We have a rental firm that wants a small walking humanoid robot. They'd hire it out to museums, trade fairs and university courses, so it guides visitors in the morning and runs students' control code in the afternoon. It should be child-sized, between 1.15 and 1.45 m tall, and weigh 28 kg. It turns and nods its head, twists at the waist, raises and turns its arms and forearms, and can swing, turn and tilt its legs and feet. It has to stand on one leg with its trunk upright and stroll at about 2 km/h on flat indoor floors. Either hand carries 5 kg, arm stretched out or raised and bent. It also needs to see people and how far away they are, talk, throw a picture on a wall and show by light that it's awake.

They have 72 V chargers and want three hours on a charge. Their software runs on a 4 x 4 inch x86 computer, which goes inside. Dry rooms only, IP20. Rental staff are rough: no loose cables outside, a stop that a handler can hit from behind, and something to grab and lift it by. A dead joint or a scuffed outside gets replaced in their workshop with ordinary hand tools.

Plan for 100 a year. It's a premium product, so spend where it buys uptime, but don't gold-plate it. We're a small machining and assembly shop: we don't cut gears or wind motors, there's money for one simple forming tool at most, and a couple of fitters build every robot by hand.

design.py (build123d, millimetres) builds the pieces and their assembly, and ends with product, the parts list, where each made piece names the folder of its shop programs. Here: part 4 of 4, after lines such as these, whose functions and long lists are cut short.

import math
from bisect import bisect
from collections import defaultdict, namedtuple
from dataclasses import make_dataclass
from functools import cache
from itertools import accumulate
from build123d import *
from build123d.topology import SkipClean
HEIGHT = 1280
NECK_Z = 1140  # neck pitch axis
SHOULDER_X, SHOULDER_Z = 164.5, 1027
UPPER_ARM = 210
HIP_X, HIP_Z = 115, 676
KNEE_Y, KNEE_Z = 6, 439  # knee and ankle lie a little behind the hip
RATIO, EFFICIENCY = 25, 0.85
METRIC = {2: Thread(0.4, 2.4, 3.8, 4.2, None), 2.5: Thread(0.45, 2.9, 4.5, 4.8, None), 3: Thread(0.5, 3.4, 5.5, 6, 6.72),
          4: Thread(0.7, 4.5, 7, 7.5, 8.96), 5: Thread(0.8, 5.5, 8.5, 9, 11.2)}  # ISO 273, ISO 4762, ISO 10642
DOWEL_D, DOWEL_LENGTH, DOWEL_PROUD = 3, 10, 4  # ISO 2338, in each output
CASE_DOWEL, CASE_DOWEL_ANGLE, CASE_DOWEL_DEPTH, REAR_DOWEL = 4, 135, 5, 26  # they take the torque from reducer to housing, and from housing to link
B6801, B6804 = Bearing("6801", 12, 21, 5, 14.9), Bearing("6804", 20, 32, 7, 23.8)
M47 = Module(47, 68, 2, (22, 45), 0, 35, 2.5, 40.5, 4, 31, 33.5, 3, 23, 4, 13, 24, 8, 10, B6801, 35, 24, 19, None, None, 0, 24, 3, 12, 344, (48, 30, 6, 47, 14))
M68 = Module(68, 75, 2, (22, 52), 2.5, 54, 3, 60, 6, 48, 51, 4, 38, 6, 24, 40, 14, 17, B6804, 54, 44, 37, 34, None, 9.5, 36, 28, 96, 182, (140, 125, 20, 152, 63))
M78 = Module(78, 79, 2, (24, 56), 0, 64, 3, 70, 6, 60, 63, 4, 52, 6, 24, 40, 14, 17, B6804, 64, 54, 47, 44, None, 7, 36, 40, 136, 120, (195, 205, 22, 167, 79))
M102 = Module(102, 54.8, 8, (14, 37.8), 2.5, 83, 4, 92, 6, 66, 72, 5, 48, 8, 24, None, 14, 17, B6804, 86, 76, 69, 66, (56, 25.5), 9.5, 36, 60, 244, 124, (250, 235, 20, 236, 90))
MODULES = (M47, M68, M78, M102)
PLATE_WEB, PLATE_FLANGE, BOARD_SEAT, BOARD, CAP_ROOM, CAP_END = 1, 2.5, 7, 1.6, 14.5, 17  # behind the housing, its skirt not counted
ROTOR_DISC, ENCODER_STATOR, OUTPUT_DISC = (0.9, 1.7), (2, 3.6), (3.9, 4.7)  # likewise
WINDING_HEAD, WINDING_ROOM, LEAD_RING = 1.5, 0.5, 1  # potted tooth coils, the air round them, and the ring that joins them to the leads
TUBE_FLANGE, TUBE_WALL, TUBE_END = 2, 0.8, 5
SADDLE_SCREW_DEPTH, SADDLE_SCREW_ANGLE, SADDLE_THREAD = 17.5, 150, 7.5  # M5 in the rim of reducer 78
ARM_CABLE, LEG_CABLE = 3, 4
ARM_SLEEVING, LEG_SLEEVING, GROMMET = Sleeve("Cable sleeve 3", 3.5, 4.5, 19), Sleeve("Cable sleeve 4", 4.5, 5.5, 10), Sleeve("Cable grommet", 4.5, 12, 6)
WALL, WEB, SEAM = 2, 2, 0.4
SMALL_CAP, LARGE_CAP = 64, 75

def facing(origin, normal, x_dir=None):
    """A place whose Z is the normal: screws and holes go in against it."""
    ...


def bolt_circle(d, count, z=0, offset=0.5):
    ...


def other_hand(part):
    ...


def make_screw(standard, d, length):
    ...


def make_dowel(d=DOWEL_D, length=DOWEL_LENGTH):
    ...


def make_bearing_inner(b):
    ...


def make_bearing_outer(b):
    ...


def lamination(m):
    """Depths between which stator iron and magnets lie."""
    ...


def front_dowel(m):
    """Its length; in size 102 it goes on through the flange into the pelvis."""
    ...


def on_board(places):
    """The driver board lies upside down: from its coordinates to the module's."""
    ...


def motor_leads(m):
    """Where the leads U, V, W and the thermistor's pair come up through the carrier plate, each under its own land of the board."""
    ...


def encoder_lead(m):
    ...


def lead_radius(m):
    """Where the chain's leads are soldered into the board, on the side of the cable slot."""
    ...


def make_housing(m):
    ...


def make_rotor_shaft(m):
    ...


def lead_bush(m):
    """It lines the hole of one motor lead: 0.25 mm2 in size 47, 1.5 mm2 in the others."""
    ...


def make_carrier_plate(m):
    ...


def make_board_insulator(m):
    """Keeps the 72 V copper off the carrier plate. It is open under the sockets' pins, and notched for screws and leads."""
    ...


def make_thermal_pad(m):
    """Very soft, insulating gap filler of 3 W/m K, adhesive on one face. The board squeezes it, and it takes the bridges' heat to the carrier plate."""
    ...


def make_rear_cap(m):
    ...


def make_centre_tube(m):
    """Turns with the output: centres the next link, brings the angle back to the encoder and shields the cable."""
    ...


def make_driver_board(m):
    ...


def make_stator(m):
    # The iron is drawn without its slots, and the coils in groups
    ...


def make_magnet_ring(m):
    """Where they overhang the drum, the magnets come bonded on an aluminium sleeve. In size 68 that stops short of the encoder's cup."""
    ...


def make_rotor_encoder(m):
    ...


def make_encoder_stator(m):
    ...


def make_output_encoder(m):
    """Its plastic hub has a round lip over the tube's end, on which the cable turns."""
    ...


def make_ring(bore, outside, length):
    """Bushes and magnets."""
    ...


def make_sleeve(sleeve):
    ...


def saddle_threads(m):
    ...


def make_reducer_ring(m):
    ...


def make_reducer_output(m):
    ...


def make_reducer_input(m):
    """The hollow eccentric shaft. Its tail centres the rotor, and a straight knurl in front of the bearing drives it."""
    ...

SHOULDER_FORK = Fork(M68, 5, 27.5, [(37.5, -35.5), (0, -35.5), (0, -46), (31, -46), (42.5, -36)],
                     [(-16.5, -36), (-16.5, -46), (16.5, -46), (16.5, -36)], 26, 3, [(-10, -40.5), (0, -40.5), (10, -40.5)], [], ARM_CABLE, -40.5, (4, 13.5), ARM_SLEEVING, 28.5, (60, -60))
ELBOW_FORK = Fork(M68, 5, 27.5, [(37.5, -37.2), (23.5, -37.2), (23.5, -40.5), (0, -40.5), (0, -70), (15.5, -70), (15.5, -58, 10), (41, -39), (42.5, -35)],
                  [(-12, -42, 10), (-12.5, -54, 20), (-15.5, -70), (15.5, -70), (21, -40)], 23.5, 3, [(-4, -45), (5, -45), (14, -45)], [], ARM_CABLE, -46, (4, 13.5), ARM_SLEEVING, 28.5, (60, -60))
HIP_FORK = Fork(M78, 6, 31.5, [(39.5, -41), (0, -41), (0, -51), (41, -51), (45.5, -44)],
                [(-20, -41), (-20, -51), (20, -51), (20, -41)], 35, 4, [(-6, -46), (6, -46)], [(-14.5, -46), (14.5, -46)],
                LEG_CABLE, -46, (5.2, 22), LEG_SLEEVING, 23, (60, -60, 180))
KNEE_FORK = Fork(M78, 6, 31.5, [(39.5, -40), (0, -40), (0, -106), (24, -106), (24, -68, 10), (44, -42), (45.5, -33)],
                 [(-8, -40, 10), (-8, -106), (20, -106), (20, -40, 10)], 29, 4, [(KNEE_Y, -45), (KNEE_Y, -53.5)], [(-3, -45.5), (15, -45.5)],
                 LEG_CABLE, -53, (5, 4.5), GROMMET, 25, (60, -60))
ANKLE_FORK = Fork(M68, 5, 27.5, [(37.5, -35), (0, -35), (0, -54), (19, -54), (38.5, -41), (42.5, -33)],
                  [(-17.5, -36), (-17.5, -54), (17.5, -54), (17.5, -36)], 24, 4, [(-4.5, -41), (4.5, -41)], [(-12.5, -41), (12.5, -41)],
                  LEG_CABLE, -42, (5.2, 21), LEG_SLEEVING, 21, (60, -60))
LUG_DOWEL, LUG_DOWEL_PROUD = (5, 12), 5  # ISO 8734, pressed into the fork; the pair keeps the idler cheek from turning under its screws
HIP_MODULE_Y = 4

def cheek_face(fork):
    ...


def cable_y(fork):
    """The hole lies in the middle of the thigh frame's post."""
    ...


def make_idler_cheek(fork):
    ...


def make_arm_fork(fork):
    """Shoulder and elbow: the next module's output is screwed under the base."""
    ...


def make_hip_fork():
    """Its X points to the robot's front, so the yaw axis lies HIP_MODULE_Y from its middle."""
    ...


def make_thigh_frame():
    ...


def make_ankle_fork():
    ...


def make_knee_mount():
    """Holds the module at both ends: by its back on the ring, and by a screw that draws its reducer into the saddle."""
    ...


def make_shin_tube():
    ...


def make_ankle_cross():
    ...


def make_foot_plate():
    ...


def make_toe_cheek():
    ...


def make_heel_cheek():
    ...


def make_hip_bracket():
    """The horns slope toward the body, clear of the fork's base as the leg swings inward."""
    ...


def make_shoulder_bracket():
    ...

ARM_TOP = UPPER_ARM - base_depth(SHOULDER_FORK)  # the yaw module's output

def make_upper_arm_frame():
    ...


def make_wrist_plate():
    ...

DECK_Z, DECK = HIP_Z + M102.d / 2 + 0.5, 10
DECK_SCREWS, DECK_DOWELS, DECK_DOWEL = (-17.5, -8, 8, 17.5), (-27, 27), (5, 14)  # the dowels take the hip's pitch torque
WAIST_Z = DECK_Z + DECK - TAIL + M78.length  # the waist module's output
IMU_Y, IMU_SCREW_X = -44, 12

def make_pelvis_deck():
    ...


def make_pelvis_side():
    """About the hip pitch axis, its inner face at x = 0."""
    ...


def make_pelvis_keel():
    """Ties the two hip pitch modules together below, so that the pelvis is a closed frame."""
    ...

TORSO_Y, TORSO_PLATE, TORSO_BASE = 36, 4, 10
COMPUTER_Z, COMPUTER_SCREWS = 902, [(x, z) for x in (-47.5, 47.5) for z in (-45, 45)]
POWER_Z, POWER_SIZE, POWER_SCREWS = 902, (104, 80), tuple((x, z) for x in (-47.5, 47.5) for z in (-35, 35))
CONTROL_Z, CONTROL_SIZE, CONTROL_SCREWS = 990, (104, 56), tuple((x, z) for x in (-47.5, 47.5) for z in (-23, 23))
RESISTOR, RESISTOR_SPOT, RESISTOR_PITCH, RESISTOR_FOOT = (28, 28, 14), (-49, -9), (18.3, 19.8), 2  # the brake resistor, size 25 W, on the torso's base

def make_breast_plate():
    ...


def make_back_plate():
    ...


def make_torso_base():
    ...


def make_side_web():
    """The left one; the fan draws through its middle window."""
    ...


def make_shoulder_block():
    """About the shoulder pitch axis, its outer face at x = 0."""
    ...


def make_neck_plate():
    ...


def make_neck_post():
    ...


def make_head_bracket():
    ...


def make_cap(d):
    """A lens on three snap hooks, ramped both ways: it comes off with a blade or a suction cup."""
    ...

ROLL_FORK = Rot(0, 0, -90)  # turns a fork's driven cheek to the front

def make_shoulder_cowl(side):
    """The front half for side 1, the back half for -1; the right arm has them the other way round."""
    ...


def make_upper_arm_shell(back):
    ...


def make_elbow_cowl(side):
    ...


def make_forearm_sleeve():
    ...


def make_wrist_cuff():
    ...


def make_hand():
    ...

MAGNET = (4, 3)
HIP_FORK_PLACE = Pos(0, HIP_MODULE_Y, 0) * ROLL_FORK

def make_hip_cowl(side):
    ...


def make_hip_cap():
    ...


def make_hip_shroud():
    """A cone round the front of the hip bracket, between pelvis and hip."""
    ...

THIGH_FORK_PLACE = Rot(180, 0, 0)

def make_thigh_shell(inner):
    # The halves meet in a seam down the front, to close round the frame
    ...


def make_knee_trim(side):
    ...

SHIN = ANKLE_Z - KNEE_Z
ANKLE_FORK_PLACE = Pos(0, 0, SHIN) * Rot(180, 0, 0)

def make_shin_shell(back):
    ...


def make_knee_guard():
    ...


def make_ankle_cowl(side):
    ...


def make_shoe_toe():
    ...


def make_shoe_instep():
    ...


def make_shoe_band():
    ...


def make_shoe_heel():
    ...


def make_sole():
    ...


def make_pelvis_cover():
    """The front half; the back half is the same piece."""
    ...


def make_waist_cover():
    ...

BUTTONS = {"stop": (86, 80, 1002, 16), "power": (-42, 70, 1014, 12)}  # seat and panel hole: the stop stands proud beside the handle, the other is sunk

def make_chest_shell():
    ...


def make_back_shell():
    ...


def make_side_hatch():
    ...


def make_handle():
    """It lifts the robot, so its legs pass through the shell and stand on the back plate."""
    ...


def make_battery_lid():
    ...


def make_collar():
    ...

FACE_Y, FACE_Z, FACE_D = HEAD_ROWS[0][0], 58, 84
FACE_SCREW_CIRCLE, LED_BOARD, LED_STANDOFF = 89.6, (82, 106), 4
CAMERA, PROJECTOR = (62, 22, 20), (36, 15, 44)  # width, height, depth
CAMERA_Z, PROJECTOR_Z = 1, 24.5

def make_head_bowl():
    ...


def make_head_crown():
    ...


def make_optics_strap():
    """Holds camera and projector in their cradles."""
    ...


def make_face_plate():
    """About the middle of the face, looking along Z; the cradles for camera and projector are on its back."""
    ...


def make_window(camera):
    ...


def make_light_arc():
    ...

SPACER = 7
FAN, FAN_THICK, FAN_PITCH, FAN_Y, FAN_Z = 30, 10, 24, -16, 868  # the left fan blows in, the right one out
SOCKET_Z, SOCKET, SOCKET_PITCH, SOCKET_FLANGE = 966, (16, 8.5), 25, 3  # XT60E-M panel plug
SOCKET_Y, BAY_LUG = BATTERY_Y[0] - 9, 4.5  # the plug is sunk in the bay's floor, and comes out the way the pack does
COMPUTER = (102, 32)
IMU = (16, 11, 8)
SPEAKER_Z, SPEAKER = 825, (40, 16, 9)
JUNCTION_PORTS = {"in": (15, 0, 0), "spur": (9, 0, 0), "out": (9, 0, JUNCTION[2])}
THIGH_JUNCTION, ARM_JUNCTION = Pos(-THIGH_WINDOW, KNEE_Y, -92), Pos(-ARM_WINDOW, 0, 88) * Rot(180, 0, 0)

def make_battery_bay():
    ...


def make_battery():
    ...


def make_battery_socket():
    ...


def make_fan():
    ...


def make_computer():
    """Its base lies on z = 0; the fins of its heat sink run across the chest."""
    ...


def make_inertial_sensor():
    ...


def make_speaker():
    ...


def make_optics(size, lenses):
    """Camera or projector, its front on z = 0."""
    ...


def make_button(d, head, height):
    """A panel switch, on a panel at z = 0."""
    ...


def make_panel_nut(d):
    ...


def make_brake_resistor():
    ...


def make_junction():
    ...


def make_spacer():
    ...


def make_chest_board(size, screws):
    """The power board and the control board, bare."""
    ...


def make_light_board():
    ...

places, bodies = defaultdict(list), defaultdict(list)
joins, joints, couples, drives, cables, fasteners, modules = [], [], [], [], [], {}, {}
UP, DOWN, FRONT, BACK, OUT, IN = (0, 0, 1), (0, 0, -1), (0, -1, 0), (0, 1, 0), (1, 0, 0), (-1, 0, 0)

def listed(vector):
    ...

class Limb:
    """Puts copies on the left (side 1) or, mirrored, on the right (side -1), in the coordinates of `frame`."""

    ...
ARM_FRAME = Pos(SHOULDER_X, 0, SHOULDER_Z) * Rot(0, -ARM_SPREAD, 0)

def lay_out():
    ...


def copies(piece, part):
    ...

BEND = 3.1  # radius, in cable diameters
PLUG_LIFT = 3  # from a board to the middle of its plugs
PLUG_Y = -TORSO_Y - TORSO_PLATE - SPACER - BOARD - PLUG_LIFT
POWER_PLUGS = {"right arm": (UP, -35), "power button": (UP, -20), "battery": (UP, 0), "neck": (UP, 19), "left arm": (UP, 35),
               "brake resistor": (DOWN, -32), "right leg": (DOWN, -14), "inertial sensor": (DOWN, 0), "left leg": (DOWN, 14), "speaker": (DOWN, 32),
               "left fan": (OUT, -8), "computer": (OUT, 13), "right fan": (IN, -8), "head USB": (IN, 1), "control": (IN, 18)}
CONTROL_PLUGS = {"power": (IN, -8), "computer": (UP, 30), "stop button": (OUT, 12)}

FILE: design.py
def lead(d, *corners):
    """A cable through corners (link, point), each rounded to the bending radius."""
    spots = [Vector(point) for link, point in corners]
    through = [[corners[0][0], spots[0], spots[1] - spots[0]]]
    for (link, _), a, b, c in zip(corners[1:], spots, spots[1:], spots[2:]):
        before, after = (b - a).normalized(), (c - b).normalized()
        half = math.radians(before.get_angle(after)) / 2
        if half < 0.01:
            through.append([link, b, after])
            continue
        radius = BEND * d
        reach, middle = radius * math.tan(half), b + (after - before).normalized() * radius * (1 / math.cos(half) - 1)
        through += [[link, b - before * reach, before], *([[link, middle, before + after]] if half > 0.3 else []), [link, b + after * reach, after]]
    through.append([corners[-1][0], spots[-1], spots[-1] - spots[-2]])
    kept = [stop for stop, then in zip(through, through[1:]) if (then[1] - stop[1]).length > 0.5] + through[-1:]
    cables.append({"d": d, "finish": "black rubber", "through": [[link, listed(spot), listed(way.normalized())] for link, spot, way in kept]})


def via(limb, link, *spots):
    return [(limb.name(link), limb.point(spot)) for spot in spots]


def plug_depth(m):
    return m.housing[1] + BOARD_SEAT + BOARD + PLUG_LIFT


def by_window(joint, reach):
    """From a driver's socket straight out through the window of the rear cap."""
    limb, m, case = joint
    return via(limb, case, (m.bore / 2 - 3, 0, -plug_depth(m)), (m.d / 2 + reach, 0, -plug_depth(m)))


def by_slot(joint, reach):
    """From a driver's lands straight out through the slot of the rear cap."""
    limb, m, case = joint
    return via(limb, case, (-lead_radius(m), 0, -plug_depth(m)), (-m.d / 2 - reach, 0, -plug_depth(m)))


def by_tube(joint):
    """From a driver's lands into the centre tube."""
    limb, m, case = joint
    depth = plug_depth(m) + 0.5
    return via(limb, case, (-lead_radius(m), 0, -depth), (0.5, 0, -depth), (0, 0, 12 - m.housing[1]))

def by_tail(joint):
    """From a driver's lands out through the middle of the rear cap."""
    limb, m, case = joint
    return via(limb, case, (-lead_radius(m), 0, -plug_depth(m)), (0, 0, -plug_depth(m)))


def port(place, name):
    return (place * Pos(*JUNCTION_PORTS[name])).position


def round_cheek(limb, link, fork, slant=0, lean=0):
    """Out of a centre tube, down the driven cheek and into the hole in the fork's base. `lean`: how far it stands out at the tube, and in at the hole."""
    lift, x, y = fork.module.tube / 2 - TUBE_WALL - fork.cable / 2 - 0.1, cheek_face(fork) - fork.cable / 2, cable_y(fork)
    corner = [(x, y, fork.cable_z + slant), (x - slant, y, fork.cable_z)] if slant else [(x - lean, y, fork.cable_z)]
    return via(limb, link, (15, 0, lift), (x + lean, 0, lift), *corner)


def power_plug(name, reach, plugs=POWER_PLUGS, size=POWER_SIZE, z0=POWER_Z):
    """From a socket on a chest board's edge, straight out for `reach`."""
    (u, _, v), along = plugs[name]
    return [("torso", (u * (size[0] / 2 + k) or along, PLUG_Y, z0 + (v * (size[1] / 2 + k) or along))) for k in (-2, reach)]


def leg_cables(leg, middle):
    d, side = LEG_CABLE, leg.side
    waist, pitch, roll, yaw, knee, ankle, rock = (modules[name] for name in ("waist", *(leg.name(f"{part}") for part in
                                                  ("hip pitch", "hip roll", "hip yaw", "knee", "ankle pitch", "ankle roll"))))
    hip, shin = leg.at(Pos(HIP_X, 0, HIP_Z)), leg.at(Pos(HIP_X, KNEE_Y, KNEE_Z))
    hip_fork, thigh, ankle_fork = hip.at(HIP_FORK_PLACE), shin.at(THIGH_FORK_PLACE), shin.at(ANKLE_FORK_PLACE)
    level = WAIST_Z - plug_depth(M78)
    lane = 2 * side  # the two legs' leads and the inertial sensor's lie side by side in the waist's tube
    down = power_plug(leg.name("leg"), 20) + via(leg, "torso", (2.1, lane, POWER_Z - POWER_SIZE[1] / 2 - 20))
    if side > 0:
        lead(d, *down, *via(leg, "pelvis", (2.1, lane, level - 0.3), (2, -lead_radius(M78), level)))
        lead(d, *by_window(waist, 7), *by_window(pitch, 12)[::-1])
    else:
        under = DECK_Z - d / 2 - 0.2
        lead(d, *down, *via(leg, "pelvis", (2.1, lane, level - 1), (0.5, 4, DECK_Z + 3.5), (0, 20, under), (4, 51.5, under)), *by_window(pitch, 8.5)[::-1])
    lead(d, *by_tube(pitch), *via(hip, "hip", (-62, 0, 0), (-47, 0, 0)), *by_window(roll, 8.5)[::-1])
    lead(d, *by_tube(roll), *round_cheek(hip_fork, "hip fork", HIP_FORK), *via(hip_fork, "hip fork", (HIP_MODULE_Y - 3, 0, HIP_FORK.cable_z), (HIP_MODULE_Y - 3, 0, -70)),
         *via(thigh, "thigh", (0, KNEE_Y, -125), port(THIGH_JUNCTION, "in")))
    lead(ARM_CABLE, *by_tail(yaw), *via(thigh, "thigh", port(THIGH_JUNCTION, "spur")))
    out = port(THIGH_JUNCTION, "out")
    lead(d, *via(thigh, "thigh", out, (out.X, out.Y, KNEE_FORK.cable_z)), *round_cheek(thigh, "thigh", KNEE_FORK)[::-1], *by_tube(knee)[::-1])
    lead(d, *by_slot(knee, -1.5), *via(shin, "shin", (-2, -27, -50), (0, 0, -60), (0, 0, -110)), *via(ankle_fork, "shin", (-4, 0, -90), (-4, 0, ANKLE_FORK.cable_z)),
         *round_cheek(ankle_fork, "shin", ANKLE_FORK, lean=2.7)[::-1], *by_tube(ankle)[::-1])
    lead(d, by_slot(ankle, 0)[0], *via(shin, "ankle", (-22.5, 20, SHIN - 33)), by_window(rock, 0)[0])


def arm_cables(side):
    d = ARM_CABLE
    pitch, roll, yaw, elbow, wrist = (modules[side.name(part)] for part in ("shoulder pitch", "shoulder roll", "shoulder yaw", "elbow", "forearm roll"))
    shoulder, fork, lower = side.at(Pos(SHOULDER_X, 0, SHOULDER_Z)), side.at(ARM_FRAME * ROLL_FORK), side.at(ARM_FRAME * Pos(0, 0, -UPPER_ARM))
    lead(d, *power_plug(side.name("arm"), 16), *via(side, "torso", (35, -26, 958)), *by_window(pitch, 16)[::-1])
    lead(d, *by_tube(pitch), *via(shoulder, "shoulder", (-60, 0, 0), (-40, 0, 0)), *by_window(roll, 7)[::-1])
    lead(d, *by_tube(roll), *round_cheek(fork, "shoulder fork", SHOULDER_FORK), *via(fork, "shoulder fork", (-1.4, 0, SHOULDER_FORK.cable_z), (-1.4, 0, -58)),
         *via(lower, "upper arm", (0, 0, ARM_TOP - M47.housing[1] - TUBE_END), port(ARM_JUNCTION, "in")))
    lead(2, *by_tail(yaw), *via(lower, "upper arm", port(ARM_JUNCTION, "spur")))
    lead(d, *via(lower, "upper arm", port(ARM_JUNCTION, "out"), (-17, 0, 50)), by_slot(elbow, 0)[0])
    lead(d, *by_tube(elbow), *round_cheek(lower, "forearm", ELBOW_FORK, 11), *via(lower, "forearm", (0, 0, ELBOW_FORK.cable_z), (0, 0, -80)), *by_tube(wrist)[::-1])


def head_cables(middle):
    yaw, pitch = modules["neck yaw"], modules["neck pitch"]
    neck = middle.at(Pos(0, 0, NECK_Z))
    back = FACE_Y + WALL + LED_STANDOFF + BOARD
    lead(ARM_CABLE, *power_plug("neck", 16), *via(middle, "torso", (19, -28, 958), (0, -29, 984)), *by_window(yaw, 5.5)[::-1])
    lead(ARM_CABLE, *by_tube(yaw), *via(neck, "neck", (0, 0, -90), (0, 0, -30.5)), *by_window(pitch, 7)[::-1])
    lead(ARM_CABLE, *by_tube(pitch), *via(neck, "head", (22, 0, -1.5), (39.5, 0, -1.5), (39.5, 0, 46), (47, -40, FACE_Z), (47, back, FACE_Z)))
    lead(2.5, *via(neck, "head", (-47, back, FACE_Z), (-47, -36, FACE_Z), (-20, -36, FACE_Z), (-20, FACE_Y + 1 + CAMERA[2], FACE_Z)))
    lead(2.5, *via(neck, "head", (0, back, FACE_Z + 47), (0, -12, FACE_Z + 47), (0, -12, FACE_Z + PROJECTOR_Z), (0, FACE_Y + 1 + PROJECTOR[2], FACE_Z + PROJECTOR_Z)))


def torso_cables(middle):
    def control_plug(name, reach):
        return power_plug(name, reach, CONTROL_PLUGS, CONTROL_SIZE, CONTROL_Z)

    top, level = POWER_Z + POWER_SIZE[1] / 2, WAIST_Z - plug_depth(M78)
    for x in (-3.6, 3.6):  # plus and minus
        lead(3.5, *via(middle, "torso", (x, PLUG_Y, top - 2), (x, PLUG_Y, top + 16), (x, -30, top + 16), (x, -19, SOCKET_Z), (x, SOCKET_Y - 7, SOCKET_Z)))
    x, y, z, _ = BUTTONS["power"]
    lead(2, *power_plug("power button", 16), *via(middle, "torso", (POWER_PLUGS["power button"][1], -22, top + 16), (-28, -10, 984), (-28, 24, 984), (x, 34, z), (x, y - 22, z)))
    x, y, z, _ = BUTTONS["stop"]
    lead(2.5, *control_plug("stop button", 18), *via(middle, "torso", (70, -30, z), (58, -18, 985), (45, 24, 985), (45, 32, z), (45, 48, z), (x, 48, z), (x, y - 22, z)))
    x, y = RESISTOR_SPOT
    z = WAIST_Z + TORSO_BASE + RESISTOR[2] / 2
    lead(3, *power_plug("brake resistor", 26), *via(middle, "torso", (-20, y, z), (x + RESISTOR[0] / 2, y, z)))
    for side, word in ((1, "left"), (-1, "right")):
        z = POWER_Z + POWER_PLUGS[f"{word} fan"][1]
        lead(1.6, *power_plug(f"{word} fan", 8), *via(middle, "torso", (side * 60, FAN_Y, z), (side * 60, FAN_Y, FAN_Z + FAN / 2)))
    for side, name in ((1, "computer"), (-1, "head USB")):
        z = POWER_Z + POWER_PLUGS[name][1]
        lead(3, *power_plug(name, 11), *via(middle, "torso", (side * 63, -28, z), (side * COMPUTER[0] / 2, -28, z)))
    lead(4, *power_plug("control", 22), *control_plug("power", 22)[::-1])
    lead(3, *control_plug("computer", 14), *via(middle, "torso", (26, -30, CONTROL_Z + CONTROL_SIZE[1] / 2 + 14), (26, -28, 985), (26, -14, 972), (26, -14, COMPUTER_Z + COMPUTER[0] / 2)))
    lead(1.6, *power_plug("speaker", POWER_Z - POWER_SIZE[1] / 2 - SPEAKER_Z), *via(middle, "torso", (SPEAKER[0] / 2, -45, SPEAKER_Z)))
    lead(2.5, *power_plug("inertial sensor", 26), *via(middle, "torso", (2.2, -2.2, POWER_Z - POWER_SIZE[1] / 2 - 26)),
         *via(middle, "pelvis", (2.2, -2.2, level + 6), (-3, -8, DECK_Z + 3), (0, -24, DECK_Z - 4), (0, IMU_Y + IMU[1] / 2, DECK_Z - 4)))


def wire_up():
    middle = Limb()
    for limb, m, case in modules.values():
        back, heads = m.housing[1], lamination(m)[1] + WINDING_HEAD
        starts = [(lead_bush(m).bore - 0.2, heads)] * 4 + [(1.2, back + ENCODER_STATOR[1])]
        for (d, start), place in zip(starts, on_board([*motor_leads(m), encoder_lead(m)])):
            lead(d, *via(limb, case, *[(place.position.X, place.position.Y, -depth) for depth in (start, back + BOARD_SEAT)]))
    for side in (Limb(1, "left"), Limb(-1, "right")):
        leg_cables(side, middle)
        arm_cables(side)
    head_cables(middle)
    torso_cables(middle)


# ================================================================ pieces
WHITE, DARK = "#d8d9db paint", "#303134 paint"
BLACK_ANODISED, BLUE_ANODISED = "#26272a anodised aluminium", "#5f7f9f anodised aluminium"


def made(material, finish, *names):
    return {name: {"folder": name.lower().replace(" ", "_"), "material": material, "finish": finish} for name in names}


def pair(*names):
    return [f"{side} {name}" for name in names for side in ("Left", "Right")]


def bought(name, finish, grams, material="steel", **more):
    return {"bought": name, "finish": finish, "material": material, "grams": grams, **more}


def threads(d, spots, depth):
    return [{"male": False, "d": d, "pitch": METRIC[d].pitch, "from": listed(p.position), "to": listed((p * Pos(0, 0, -depth)).position)} for p in spots]


def panel_thread(d, male, end):
    return [{"male": male, "d": d, "pitch": 1, "from": [0, 0, 0], "to": [0, 0, end]}]


def module_pieces(m):
    size, (ring, output, eccentric, stator, magnets) = m.d, m.grams
    reducer = f"cycloidal reducer {size}, {RATIO}:1, with knurled input shaft, crossed-roller bearing and lip seal"
    motor = f"frameless torque motor {m.stator}, 72 V, {m.rated / RATIO / EFFICIENCY:.2f} N m rated, {m.peak / RATIO / EFFICIENCY:.1f} peak, with Halbach rotor and thermistor"
    return {**made("aluminium 6061-T6", BLACK_ANODISED if m is M47 else BLUE_ANODISED, f"Housing {size}"), **made("aluminium 6061-T6", BLACK_ANODISED, f"Rear cap {size}", f"Carrier plate {size}"),
            **made("aluminium 7075-T6", "aluminium", f"Rotor shaft {size}", f"Centre tube {size}"), **made("FR4", "green", f"Driver board {size}"),
            **made("acetal (POM)", "white plastic", f"Board insulator {size}"),
            f"Stator {size}": bought(motor, "copper", stator), f"Magnet ring {size}": bought(motor, "nickel", magnets),
            f"Reducer ring {size}": bought(reducer, "steel", ring, threads=threads(m.screw, bolt_circle(m.circle, m.count, -m.ring), 6 if m.nest else 8) + threads(5, saddle_threads(m), SADDLE_THREAD)),
            f"Reducer output {size}": bought(reducer, "steel", output, threads=threads(m.out_screw, bolt_circle(m.out_circle, m.out_count), 9)),
            f"Reducer input {size}": bought(reducer, "steel", eccentric)}


def encoder_pieces(m):
    encoder = f"dual absolute inductive encoder {m.encoder}, SPI, 3.3 V 40 mA"
    grams = (0.7, 1.6, 0.6) if m is M47 else (1.4, 3.4, 1.6)
    return {name: bought(encoder, "green", g, "plastic") for name, g in zip((f"Rotor encoder {m.bearing.bore}", f"Encoder stator {m.encoder}", f"Output encoder {m.tube}"), grams)}


def all_pieces():
    return {
        **{name: piece for m in MODULES for name, piece in module_pieces(m).items()},
        **made("aluminium 7075-T6", BLACK_ANODISED, "Pelvis deck", "Pelvis side", "Pelvis keel", "Breast plate", "Back plate", "Neck post",
               "Hip bracket", "Hip fork", "Hip idler cheek", "Ankle fork", "Ankle idler cheek", "Foot plate", "Toe cheek",
               "Heel cheek", "Shoulder bracket", "Shoulder fork", "Shoulder idler cheek", *pair("thigh frame", "knee idler cheek", "knee mount", "ankle cross", "upper arm frame",
                                                                                                "elbow fork", "elbow idler cheek")),
        **made("aluminium 6061-T6", BLACK_ANODISED, "Torso base", "Side web", "Shoulder block", "Neck plate", "Head bracket", "Wrist plate", "Shin tube"),
        **made("PA12", WHITE, "Pelvis cover", "Chest shell", "Back shell", "Battery lid", "Head crown", "Shoulder cowl A", "Shoulder cowl B", "Upper arm front shell", "Upper arm back shell",
               "Elbow cowl A", "Elbow cowl B", "Forearm sleeve", "Hip front cowl", "Hip back cowl", "Shin front shell", "Shin back shell", "Shoe toe", "Shoe instep", "Shoe heel",
               *pair("outer thigh shell", "inner thigh shell", "wrist cuff", "side hatch")),
        **made("PA12", DARK, "Waist cover", "Collar", "Handle", "Head bowl", "Face plate", "Small cap", "Large cap", "Hip cap", "Hip shroud", "Knee trim A", "Knee trim B", "Knee guard",
               "Ankle cowl A", "Ankle cowl B", "Shoe band", *pair("hand")),
        **made("PA12", "#303134 plastic", "Battery bay", "Optics strap"), **made("resin", "white plastic", "Light arc"), **made("rubber NR", "black rubber", "Sole"),
        **made("acrylic", "clear", "Camera window"), **made("acrylic", "#202024 plastic", "Projector window"), **made("FR4", "green", "Power board", "Control board", "Light board"),
        **made("silicone", "grey rubber", "Thermal pad 68"),
        **{f"Bearing {b.name} {part}": {"bought": f"BEARING {b.name}"} for b in (B6801, B6804) for part in ("inner", "outer")},
        **encoder_pieces(M47), **encoder_pieces(M68),
        **{name: {"bought": standard, "finish": "blackened steel"} for name, standard in fasteners.items()},
        **{s.name: bought(f"silicone cable bush {s.outside} x {s.bore} x {s.length}", "black rubber", 0.02, "silicone") for s in map(lead_bush, (M47, M68))},
        **{s.name: bought(f"slit silicone sleeving {s.outside} x {s.bore}, {s.length} long", "black rubber", g, "silicone") for s, g in ((ARM_SLEEVING, 0.1), (LEG_SLEEVING, 0.1), (GROMMET, 0.7))},
        "Magnet": bought(f"neodymium magnet {MAGNET[0]} x {MAGNET[1]}, N42", "nickel", 0.3),
        "Dowel": {"bought": f"ISO2338 {DOWEL_D}x{DOWEL_LENGTH}"},
        "Spacer": bought(f"spacer 6 x 3.2 x {SPACER}", "aluminium", 0.4, "aluminium"),
        "Battery": bought("lithium-ion battery pack 72 V 6 Ah, 20S2P, with protection board and thermistor, charged off the robot", "black plastic", 2200, "plastic"),
        "Battery socket": bought("XT60 panel plug 60 A", "yellow plastic", 6, "plastic"),
        "Chain junction": bought("three-way junction connector for power and CAN, XT30 and GH, 100 V 15 A", "black plastic", 6, "plastic"),
        "Brake resistor": bought("wirewound resistor 10 ohm 25 W in an aluminium case, with leads", "gold anodised aluminium", 14, "aluminium"),
        "Computer": bought("x86 computer 4 x 4 inch, 12 V 20 W, with heat sink, Wi-Fi and Ethernet", "aluminium", 330, "aluminium",
                           threads=threads(3, [facing((x, y, 0), DOWN) for x, y in COMPUTER_SCREWS], 7)),
        "Fan": bought("fan 30 x 30 x 10, 12 V 1 W", "black plastic", 8, "plastic"),
        "Inertial sensor": bought("nine-axis inertial sensor, CAN, 5 V", "aluminium", 6, "aluminium"),
        "Speaker": bought("box speaker 4 ohm 3 W", "black plastic", 12, "plastic"),
        "Camera": bought("1080p colour and depth camera, USB, 5 V 2 W", "black plastic", 45, "plastic"),
        "Projector": bought("pico projector engine, USB, 5 V 4 W", "black plastic", 40, "plastic"),
        "Stop button": bought("stop button 16 mm, latching, two normally closed gold contacts, 24 V 1 A", "red plastic", 16, "plastic", threads=panel_thread(BUTTONS["stop"][3], True, -12)),
        "Power button": bought("push button 12 mm, latching, normally closed, 24 V 1 A", "steel", 8, "plastic", threads=panel_thread(BUTTONS["power"][3], True, -12)),
        **{f"Panel nut {d}": bought(f"panel nut M{d} x 1", "steel", d / 8, threads=panel_thread(d, False, 3)) for *_, d in BUTTONS.values()},
    }


if __name__ == "__main__":
    order = lay_out()
    wire_up()
    assembly = Compound(children=[
        *copies("Pelvis deck", make_pelvis_deck()),  # Pelvis deck
        *copies("Housing 78", make_housing(M78)),  # Housing 78
        *copies("Stator 78", make_stator(M78)),  # Stator 78
        *copies("Reducer ring 78", make_reducer_ring(M78)),  # Reducer ring 78
        *copies("Carrier plate 78", make_carrier_plate(M78)),  # Carrier plate 78
        *copies("Rear cap 78", make_rear_cap(M78)),  # Rear cap 78
        *copies("Rotor shaft 78", make_rotor_shaft(M78)),  # Rotor shaft 78
        *copies("Magnet ring 78", make_magnet_ring(M78)),  # Magnet ring 78
        *copies("Reducer input 78", make_reducer_input(M78)),  # Reducer input 78
        *copies("Reducer output 78", make_reducer_output(M78)),  # Reducer output 78
        *copies("Centre tube 78", make_centre_tube(M78)),  # Centre tube 78
        *copies("Dowel", make_dowel()),  # Dowel
        *copies("Dowel 4x10", make_dowel(CASE_DOWEL, front_dowel(M78))),  # Dowel 4x10
        *copies("Dowel 4x26", make_dowel(CASE_DOWEL, REAR_DOWEL)),  # Dowel 4x26
        *copies("Dowel 4x16", make_dowel(CASE_DOWEL, front_dowel(M102))),  # Dowel 4x16
        *copies("Dowel 5x14", make_dowel(*DECK_DOWEL)),  # Dowel 5x14
        *copies("Dowel 5x12", make_dowel(*LUG_DOWEL)),  # Dowel 5x12
        *copies("Bearing 6804 outer", make_bearing_outer(B6804)),  # Bearing 6804 outer
        *copies("Bearing 6804 inner", make_bearing_inner(B6804)),  # Bearing 6804 inner
        *copies("Rotor encoder 20", make_rotor_encoder(M68)),  # Rotor encoder 20
        *copies("Encoder stator 36", make_encoder_stator(M68)),  # Encoder stator 36
        *copies("Output encoder 14", make_output_encoder(M68)),  # Output encoder 14
        *copies("Lead bush 3.2", make_sleeve(lead_bush(M68))),  # Lead bush 3.2
        *copies("Board insulator 78", make_board_insulator(M78)),  # Board insulator 78
        *copies("Driver board 78", make_driver_board(M78)),  # Driver board 78
        *copies("Socket screw M3x20", make_screw("ISO4762", 3, 20)),  # Socket screw M3x20
        *copies("Socket screw M2x8", make_screw("ISO4762", 2, 8)),  # Socket screw M2x8
        *copies("Socket screw M2x6", make_screw("ISO4762", 2, 6)),  # Socket screw M2x6
        *copies("Socket screw M3x25", make_screw("ISO4762", 3, 25)),  # Socket screw M3x25
        *copies("Inertial sensor", make_inertial_sensor()),  # Inertial sensor
        *copies("Socket screw M2.5x8", make_screw("ISO4762", 2.5, 8)),  # Socket screw M2.5x8
        *copies("Waist cover", make_waist_cover()),  # Waist cover
        *copies("Tapping screw 2.9x9.5", make_screw("TAPPING", 2.9, 9.5)),  # Tapping screw 2.9x9.5
        *copies("Housing 102", make_housing(M102)),  # Housing 102
        *copies("Stator 102", make_stator(M102)),  # Stator 102
        *copies("Reducer ring 102", make_reducer_ring(M102)),  # Reducer ring 102
        *copies("Carrier plate 102", make_carrier_plate(M102)),  # Carrier plate 102
        *copies("Rear cap 102", make_rear_cap(M102)),  # Rear cap 102
        *copies("Rotor shaft 102", make_rotor_shaft(M102)),  # Rotor shaft 102
        *copies("Magnet ring 102", make_magnet_ring(M102)),  # Magnet ring 102
        *copies("Reducer input 102", make_reducer_input(M102)),  # Reducer input 102
        *copies("Reducer output 102", make_reducer_output(M102)),  # Reducer output 102
        *copies("Centre tube 102", make_centre_tube(M102)),  # Centre tube 102
        *copies("Board insulator 102", make_board_insulator(M102)),  # Board insulator 102
        *copies("Driver board 102", make_driver_board(M102)),  # Driver board 102
        *copies("Socket screw M4x8", make_screw("ISO4762", 4, 8)),  # Socket screw M4x8
        *copies("Socket screw M4x20", make_screw("ISO4762", 4, 20)),  # Socket screw M4x20
        *copies("Pelvis side", make_pelvis_side()),  # Pelvis side
        *copies("Countersunk screw M4x10", make_screw("ISO10642", 4, 10)),  # Countersunk screw M4x10
        *copies("Countersunk screw M4x12", make_screw("ISO10642", 4, 12)),  # Countersunk screw M4x12
        *copies("Pelvis keel", make_pelvis_keel()),  # Pelvis keel
        *copies("Countersunk screw M4x16", make_screw("ISO10642", 4, 16)),  # Countersunk screw M4x16
        *copies("Pelvis cover", make_pelvis_cover()),  # Pelvis cover
        *copies("Countersunk screw M3x6", make_screw("ISO10642", 3, 6)),  # Countersunk screw M3x6
        *copies("Hip front cowl", make_hip_cowl(1)),  # Hip front cowl
        *copies("Hip back cowl", make_hip_cowl(-1)),  # Hip back cowl
        *copies("Hip cap", make_hip_cap()),  # Hip cap
        *copies("Button screw M3x6", make_screw("ISO7380", 3, 6)),  # Button screw M3x6
        *copies("Magnet", make_ring(0, *MAGNET)),  # Magnet
        *copies("Hip bracket", make_hip_bracket()),  # Hip bracket
        *copies("Hip shroud", make_hip_shroud()),  # Hip shroud
        *copies("Countersunk screw M5x16", make_screw("ISO10642", 5, 16)),  # Countersunk screw M5x16
        *copies("Housing 68", make_housing(M68)),  # Housing 68
        *copies("Stator 68", make_stator(M68)),  # Stator 68
        *copies("Reducer ring 68", make_reducer_ring(M68)),  # Reducer ring 68
        *copies("Carrier plate 68", make_carrier_plate(M68)),  # Carrier plate 68
        *copies("Rear cap 68", make_rear_cap(M68)),  # Rear cap 68
        *copies("Rotor shaft 68", make_rotor_shaft(M68)),  # Rotor shaft 68
        *copies("Magnet ring 68", make_magnet_ring(M68)),  # Magnet ring 68
        *copies("Reducer input 68", make_reducer_input(M68)),  # Reducer input 68
        *copies("Reducer output 68", make_reducer_output(M68)),  # Reducer output 68

        *copies("Centre tube 68", make_centre_tube(M68)),  # Centre tube 68
        *copies("Board insulator 68", make_board_insulator(M68)),  # Board insulator 68
        *copies("Thermal pad 68", make_thermal_pad(M68)),  # Thermal pad 68
        *copies("Driver board 68", make_driver_board(M68)),  # Driver board 68
        *copies("Heel cheek", make_heel_cheek()),  # Heel cheek
        *copies("Foot plate", make_foot_plate()),  # Foot plate
        *copies("Shoe toe", make_shoe_toe()),  # Shoe toe
        *copies("Shoe band", make_shoe_band()),  # Shoe band
        *copies("Shoe instep", make_shoe_instep()),  # Shoe instep
        *copies("Shoe heel", make_shoe_heel()),  # Shoe heel
        *copies("Sole", make_sole()),  # Sole
        *copies("Left ankle cross", make_ankle_cross()),  # Left ankle cross
        *copies("Toe cheek", make_toe_cheek()),  # Toe cheek
        *copies("Ankle cowl A", make_ankle_cowl(1)),  # Ankle cowl A
        *copies("Ankle cowl B", make_ankle_cowl(-1)),  # Ankle cowl B
        *copies("Left knee mount", make_knee_mount()),  # Left knee mount
        *copies("Shin tube", make_shin_tube()),  # Shin tube
        *copies("Button screw M4x8", make_screw("ISO7380", 4, 8)),  # Button screw M4x8
        *copies("Ankle fork", make_ankle_fork()),  # Ankle fork
        *copies("Cable sleeve 3", make_sleeve(ARM_SLEEVING)),  # Cable sleeve 3
        *copies("Socket screw M5x12", make_screw("ISO4762", 5, 12)),  # Socket screw M5x12
        *copies("Ankle idler cheek", make_idler_cheek(ANKLE_FORK)),  # Ankle idler cheek
        *copies("Socket screw M4x10", make_screw("ISO4762", 4, 10)),  # Socket screw M4x10
        *copies("Small cap", make_cap(SMALL_CAP)),  # Small cap
        *copies("Left outer thigh shell", make_thigh_shell(False)),  # Left outer thigh shell
        *copies("Left inner thigh shell", make_thigh_shell(True)),  # Left inner thigh shell
        *copies("Knee trim A", make_knee_trim(1)),  # Knee trim A
        *copies("Knee trim B", make_knee_trim(-1)),  # Knee trim B
        *copies("Left thigh frame", make_thigh_frame()),  # Left thigh frame
        *copies("Cable sleeve 4", make_sleeve(LEG_SLEEVING)),  # Cable sleeve 4
        *copies("Cable grommet", make_sleeve(GROMMET)),  # Cable grommet
        *copies("Chain junction", make_junction()),  # Chain junction
        *copies("Socket screw M3x30", make_screw("ISO4762", 3, 30)),  # Socket screw M3x30
        *copies("Hip fork", make_hip_fork()),  # Hip fork
        *copies("Left knee idler cheek", make_idler_cheek(KNEE_FORK)),  # Left knee idler cheek
        *copies("Shin back shell", make_shin_shell(True)),  # Shin back shell
        *copies("Button screw M3x8", make_screw("ISO7380", 3, 8)),  # Button screw M3x8
        *copies("Shin front shell", make_shin_shell(False)),  # Shin front shell
        *copies("Knee guard", make_knee_guard()),  # Knee guard
        *copies("Large cap", make_cap(LARGE_CAP)),  # Large cap
        *copies("Hip idler cheek", make_idler_cheek(HIP_FORK)),  # Hip idler cheek
        *copies("Right ankle cross", other_hand(make_ankle_cross())),  # Right ankle cross
        *copies("Right knee mount", other_hand(make_knee_mount())),  # Right knee mount
        *copies("Right outer thigh shell", other_hand(make_thigh_shell(False))),  # Right outer thigh shell
        *copies("Right inner thigh shell", other_hand(make_thigh_shell(True))),  # Right inner thigh shell
        *copies("Right thigh frame", other_hand(make_thigh_frame())),  # Right thigh frame
        *copies("Right knee idler cheek", other_hand(make_idler_cheek(KNEE_FORK))),  # Right knee idler cheek
        *copies("Housing 47", make_housing(M47)),  # Housing 47
        *copies("Stator 47", make_stator(M47)),  # Stator 47
        *copies("Reducer ring 47", make_reducer_ring(M47)),  # Reducer ring 47
        *copies("Carrier plate 47", make_carrier_plate(M47)),  # Carrier plate 47
        *copies("Rear cap 47", make_rear_cap(M47)),  # Rear cap 47
        *copies("Rotor shaft 47", make_rotor_shaft(M47)),  # Rotor shaft 47
        *copies("Magnet ring 47", make_magnet_ring(M47)),  # Magnet ring 47
        *copies("Reducer input 47", make_reducer_input(M47)),  # Reducer input 47
        *copies("Reducer output 47", make_reducer_output(M47)),  # Reducer output 47
        *copies("Centre tube 47", make_centre_tube(M47)),  # Centre tube 47
        *copies("Bearing 6801 outer", make_bearing_outer(B6801)),  # Bearing 6801 outer
        *copies("Bearing 6801 inner", make_bearing_inner(B6801)),  # Bearing 6801 inner
        *copies("Rotor encoder 12", make_rotor_encoder(M47)),  # Rotor encoder 12
        *copies("Encoder stator 24", make_encoder_stator(M47)),  # Encoder stator 24
        *copies("Output encoder 8", make_output_encoder(M47)),  # Output encoder 8
        *copies("Lead bush 2", make_sleeve(lead_bush(M47))),  # Lead bush 2
        *copies("Board insulator 47", make_board_insulator(M47)),  # Board insulator 47
        *copies("Driver board 47", make_driver_board(M47)),  # Driver board 47
        *copies("Socket screw M2.5x20", make_screw("ISO4762", 2.5, 20)),  # Socket screw M2.5x20
        *copies("Torso base", make_torso_base()),  # Torso base
        *copies("Brake resistor", make_brake_resistor()),  # Brake resistor
        *copies("Side web", make_side_web()),  # Side web
        *copies("Back plate", make_back_plate()),  # Back plate
        *copies("Shoulder block", make_shoulder_block()),  # Shoulder block
        *copies("Countersunk screw M3x10", make_screw("ISO10642", 3, 10)),  # Countersunk screw M3x10
        *copies("Neck plate", make_neck_plate()),  # Neck plate
        *copies("Socket screw M2.5x14", make_screw("ISO4762", 2.5, 14)),  # Socket screw M2.5x14
        *copies("Countersunk screw M3x12", make_screw("ISO10642", 3, 12)),  # Countersunk screw M3x12
        *copies("Breast plate", make_breast_plate()),  # Breast plate
        *copies("Speaker", make_speaker()),  # Speaker
        *copies("Computer", make_computer()),  # Computer
        *copies("Spacer", make_spacer()),  # Spacer
        *copies("Power board", make_chest_board(POWER_SIZE, POWER_SCREWS)),  # Power board
        *copies("Button screw M3x12", make_screw("ISO7380", 3, 12)),  # Button screw M3x12
        *copies("Control board", make_chest_board(CONTROL_SIZE, CONTROL_SCREWS)),  # Control board
        *copies("Chest shell", make_chest_shell()),  # Chest shell
        *copies("Tapping screw 2.9x13", make_screw("TAPPING", 2.9, 13)),  # Tapping screw 2.9x13
        *copies("Battery bay", make_battery_bay()),  # Battery bay
        *copies("Battery socket", make_battery_socket()),  # Battery socket
        *copies("Fan", make_fan()),  # Fan
        *copies("Tapping screw 2.9x16", make_screw("TAPPING", 2.9, 16)),  # Tapping screw 2.9x16
        *copies("Back shell", make_back_shell()),  # Back shell
        *copies("Left side hatch", make_side_hatch()),  # Left side hatch
        *copies("Right side hatch", other_hand(make_side_hatch())),  # Right side hatch
        *copies("Stop button", make_button(BUTTONS["stop"][3], 24, 11)),  # Stop button
        *copies("Power button", make_button(BUTTONS["power"][3], 11, 5.5)),  # Power button
        *copies("Panel nut 16", make_panel_nut(16)),  # Panel nut 16
        *copies("Panel nut 12", make_panel_nut(12)),  # Panel nut 12
        *copies("Handle", make_handle()),  # Handle
        *copies("Battery", make_battery()),  # Battery
        *copies("Battery lid", make_battery_lid()),  # Battery lid
        *copies("Collar", make_collar()),  # Collar
        *copies("Shoulder cowl A", make_shoulder_cowl(1)),  # Shoulder cowl A
        *copies("Shoulder cowl B", make_shoulder_cowl(-1)),  # Shoulder cowl B
        *copies("Shoulder bracket", make_shoulder_bracket()),  # Shoulder bracket
        *copies("Elbow cowl A", make_elbow_cowl(1)),  # Elbow cowl A
        *copies("Elbow cowl B", make_elbow_cowl(-1)),  # Elbow cowl B
        *copies("Left upper arm frame", make_upper_arm_frame()),  # Left upper arm frame
        *copies("Socket screw M2.5x30", make_screw("ISO4762", 2.5, 30)),  # Socket screw M2.5x30
        *copies("Shoulder fork", make_arm_fork(SHOULDER_FORK)),  # Shoulder fork
        *copies("Wrist plate", make_wrist_plate()),  # Wrist plate
        *copies("Socket screw M2.5x25", make_screw("ISO4762", 2.5, 25)),  # Socket screw M2.5x25
        *copies("Left elbow fork", make_arm_fork(ELBOW_FORK)),  # Left elbow fork
        *copies("Forearm sleeve", make_forearm_sleeve()),  # Forearm sleeve
        *copies("Left wrist cuff", make_wrist_cuff()),  # Left wrist cuff
        *copies("Left hand", make_hand()),  # Left hand
        *copies("Button screw M3x20", make_screw("ISO7380", 3, 20)),  # Button screw M3x20
        *copies("Left elbow idler cheek", make_idler_cheek(ELBOW_FORK)),  # Left elbow idler cheek
        *copies("Socket screw M3x10", make_screw("ISO4762", 3, 10)),  # Socket screw M3x10
        *copies("Upper arm back shell", make_upper_arm_shell(True)),  # Upper arm back shell
        *copies("Upper arm front shell", make_upper_arm_shell(False)),  # Upper arm front shell
        *copies("Shoulder idler cheek", make_idler_cheek(SHOULDER_FORK)),  # Shoulder idler cheek
        *copies("Right upper arm frame", other_hand(make_upper_arm_frame())),  # Right upper arm frame
        *copies("Right elbow fork", other_hand(make_arm_fork(ELBOW_FORK))),  # Right elbow fork
        *copies("Right wrist cuff", other_hand(make_wrist_cuff())),  # Right wrist cuff
        *copies("Right hand", other_hand(make_hand())),  # Right hand
        *copies("Right elbow idler cheek", other_hand(make_idler_cheek(ELBOW_FORK))),  # Right elbow idler cheek
        *copies("Head bowl", make_head_bowl()),  # Head bowl
        *copies("Face plate", make_face_plate()),  # Face plate
        *copies("Light arc", make_light_arc()),  # Light arc
        *copies("Camera window", make_window(True)),  # Camera window
        *copies("Projector window", make_window(False)),  # Projector window
        *copies("Camera", make_optics(CAMERA, ((-12, 13), (11, 10)))),  # Camera
        *copies("Projector", make_optics(PROJECTOR, ((0, 10),))),  # Projector
        *copies("Light board", make_light_board()),  # Light board
        *copies("Tapping screw 2.2x6.5", make_screw("TAPPING", 2.2, 6.5)),  # Tapping screw 2.2x6.5
        *copies("Optics strap", make_optics_strap()),  # Optics strap
        *copies("Neck post", make_neck_post()),  # Neck post
        *copies("Socket screw M3x12", make_screw("ISO4762", 3, 12)),  # Socket screw M3x12
        *copies("Head bracket", make_head_bracket()),  # Head bracket
        *copies("Head crown", make_head_crown()),  # Head crown
    ])

    hand_point = ARM_FRAME * Pos(-8, 0, -UPPER_ARM - 230)
    product = {
        "name": "Child-sized humanoid robot", "yearly": 100, "pieces": all_pieces(),
        "bodies": dict(bodies), "joins": joins, "joints": joints, "couples": couples, "drives": drives, "cables": cables, "order": order, "balances": True,
        # On a raised, bent arm 5 kg can take all of the shoulder yaw's peak of 12 N m; for more than a moment it is carried with the upper arm hanging.
        "tools": [{"on": f"{word} hand-1", "at": Limb(side).point(hand_point.position), "payload_kg": 5} for side, word in ((1, "Left"), (-1, "Right"))],
        "spec": {"size": [None, None, HEIGHT], "grams": 28000, "volts": 72, "run_hours": 3, "ip": 20},
        "show": [
            {"move": {"left shoulder pitch": -130, "left shoulder roll": 20, "left elbow": -60, "left shoulder yaw": 30, "left forearm roll": 80, "neck yaw": 35, "neck pitch": -15}, "seconds": 1.2},
            {"move": {"left shoulder pitch": 25, "left shoulder roll": 5, "left elbow": -30, "left shoulder yaw": 0, "left forearm roll": 0, "neck yaw": 0, "neck pitch": 10, "waist": 15,
                      "right shoulder pitch": -35, "right elbow": -60, "left hip pitch": -50, "left knee": 80, "left ankle pitch": -20}, "seconds": 1.1},
            {"move": {"left shoulder pitch": -35, "left elbow": -60, "waist": -15, "right shoulder pitch": 25, "right elbow": -30, "left hip pitch": 0, "left knee": 0, "left ankle pitch": 0,
                      "right hip pitch": -50, "right knee": 80, "right ankle pitch": -20}, "seconds": 1.1},
            {"move": {"left shoulder pitch": 0, "left shoulder roll": 80, "left elbow": -10, "right shoulder pitch": 0, "right shoulder roll": 80, "right elbow": -10, "right shoulder yaw": 60,
                      "right forearm roll": -60, "waist": 0, "neck pitch": 0, "right hip pitch": 0, "right knee": 0, "right ankle pitch": 0, "left hip pitch": -75, "left knee": 95,
                      "left hip roll": 15, "left hip yaw": 20, "left ankle pitch": 40, "left ankle roll": 15}, "seconds": 1.3},
            {"move": {"left hip pitch": 0, "left knee": 0, "left hip roll": 0, "left hip yaw": 0, "left ankle pitch": 0, "left ankle roll": 0,
                      "right hip roll": 25, "right hip yaw": 25, "right ankle roll": 20}, "seconds": 1},
            {"move": {drive["joint"]: 0 for drive in drives}, "seconds": 1},
        ],
    }
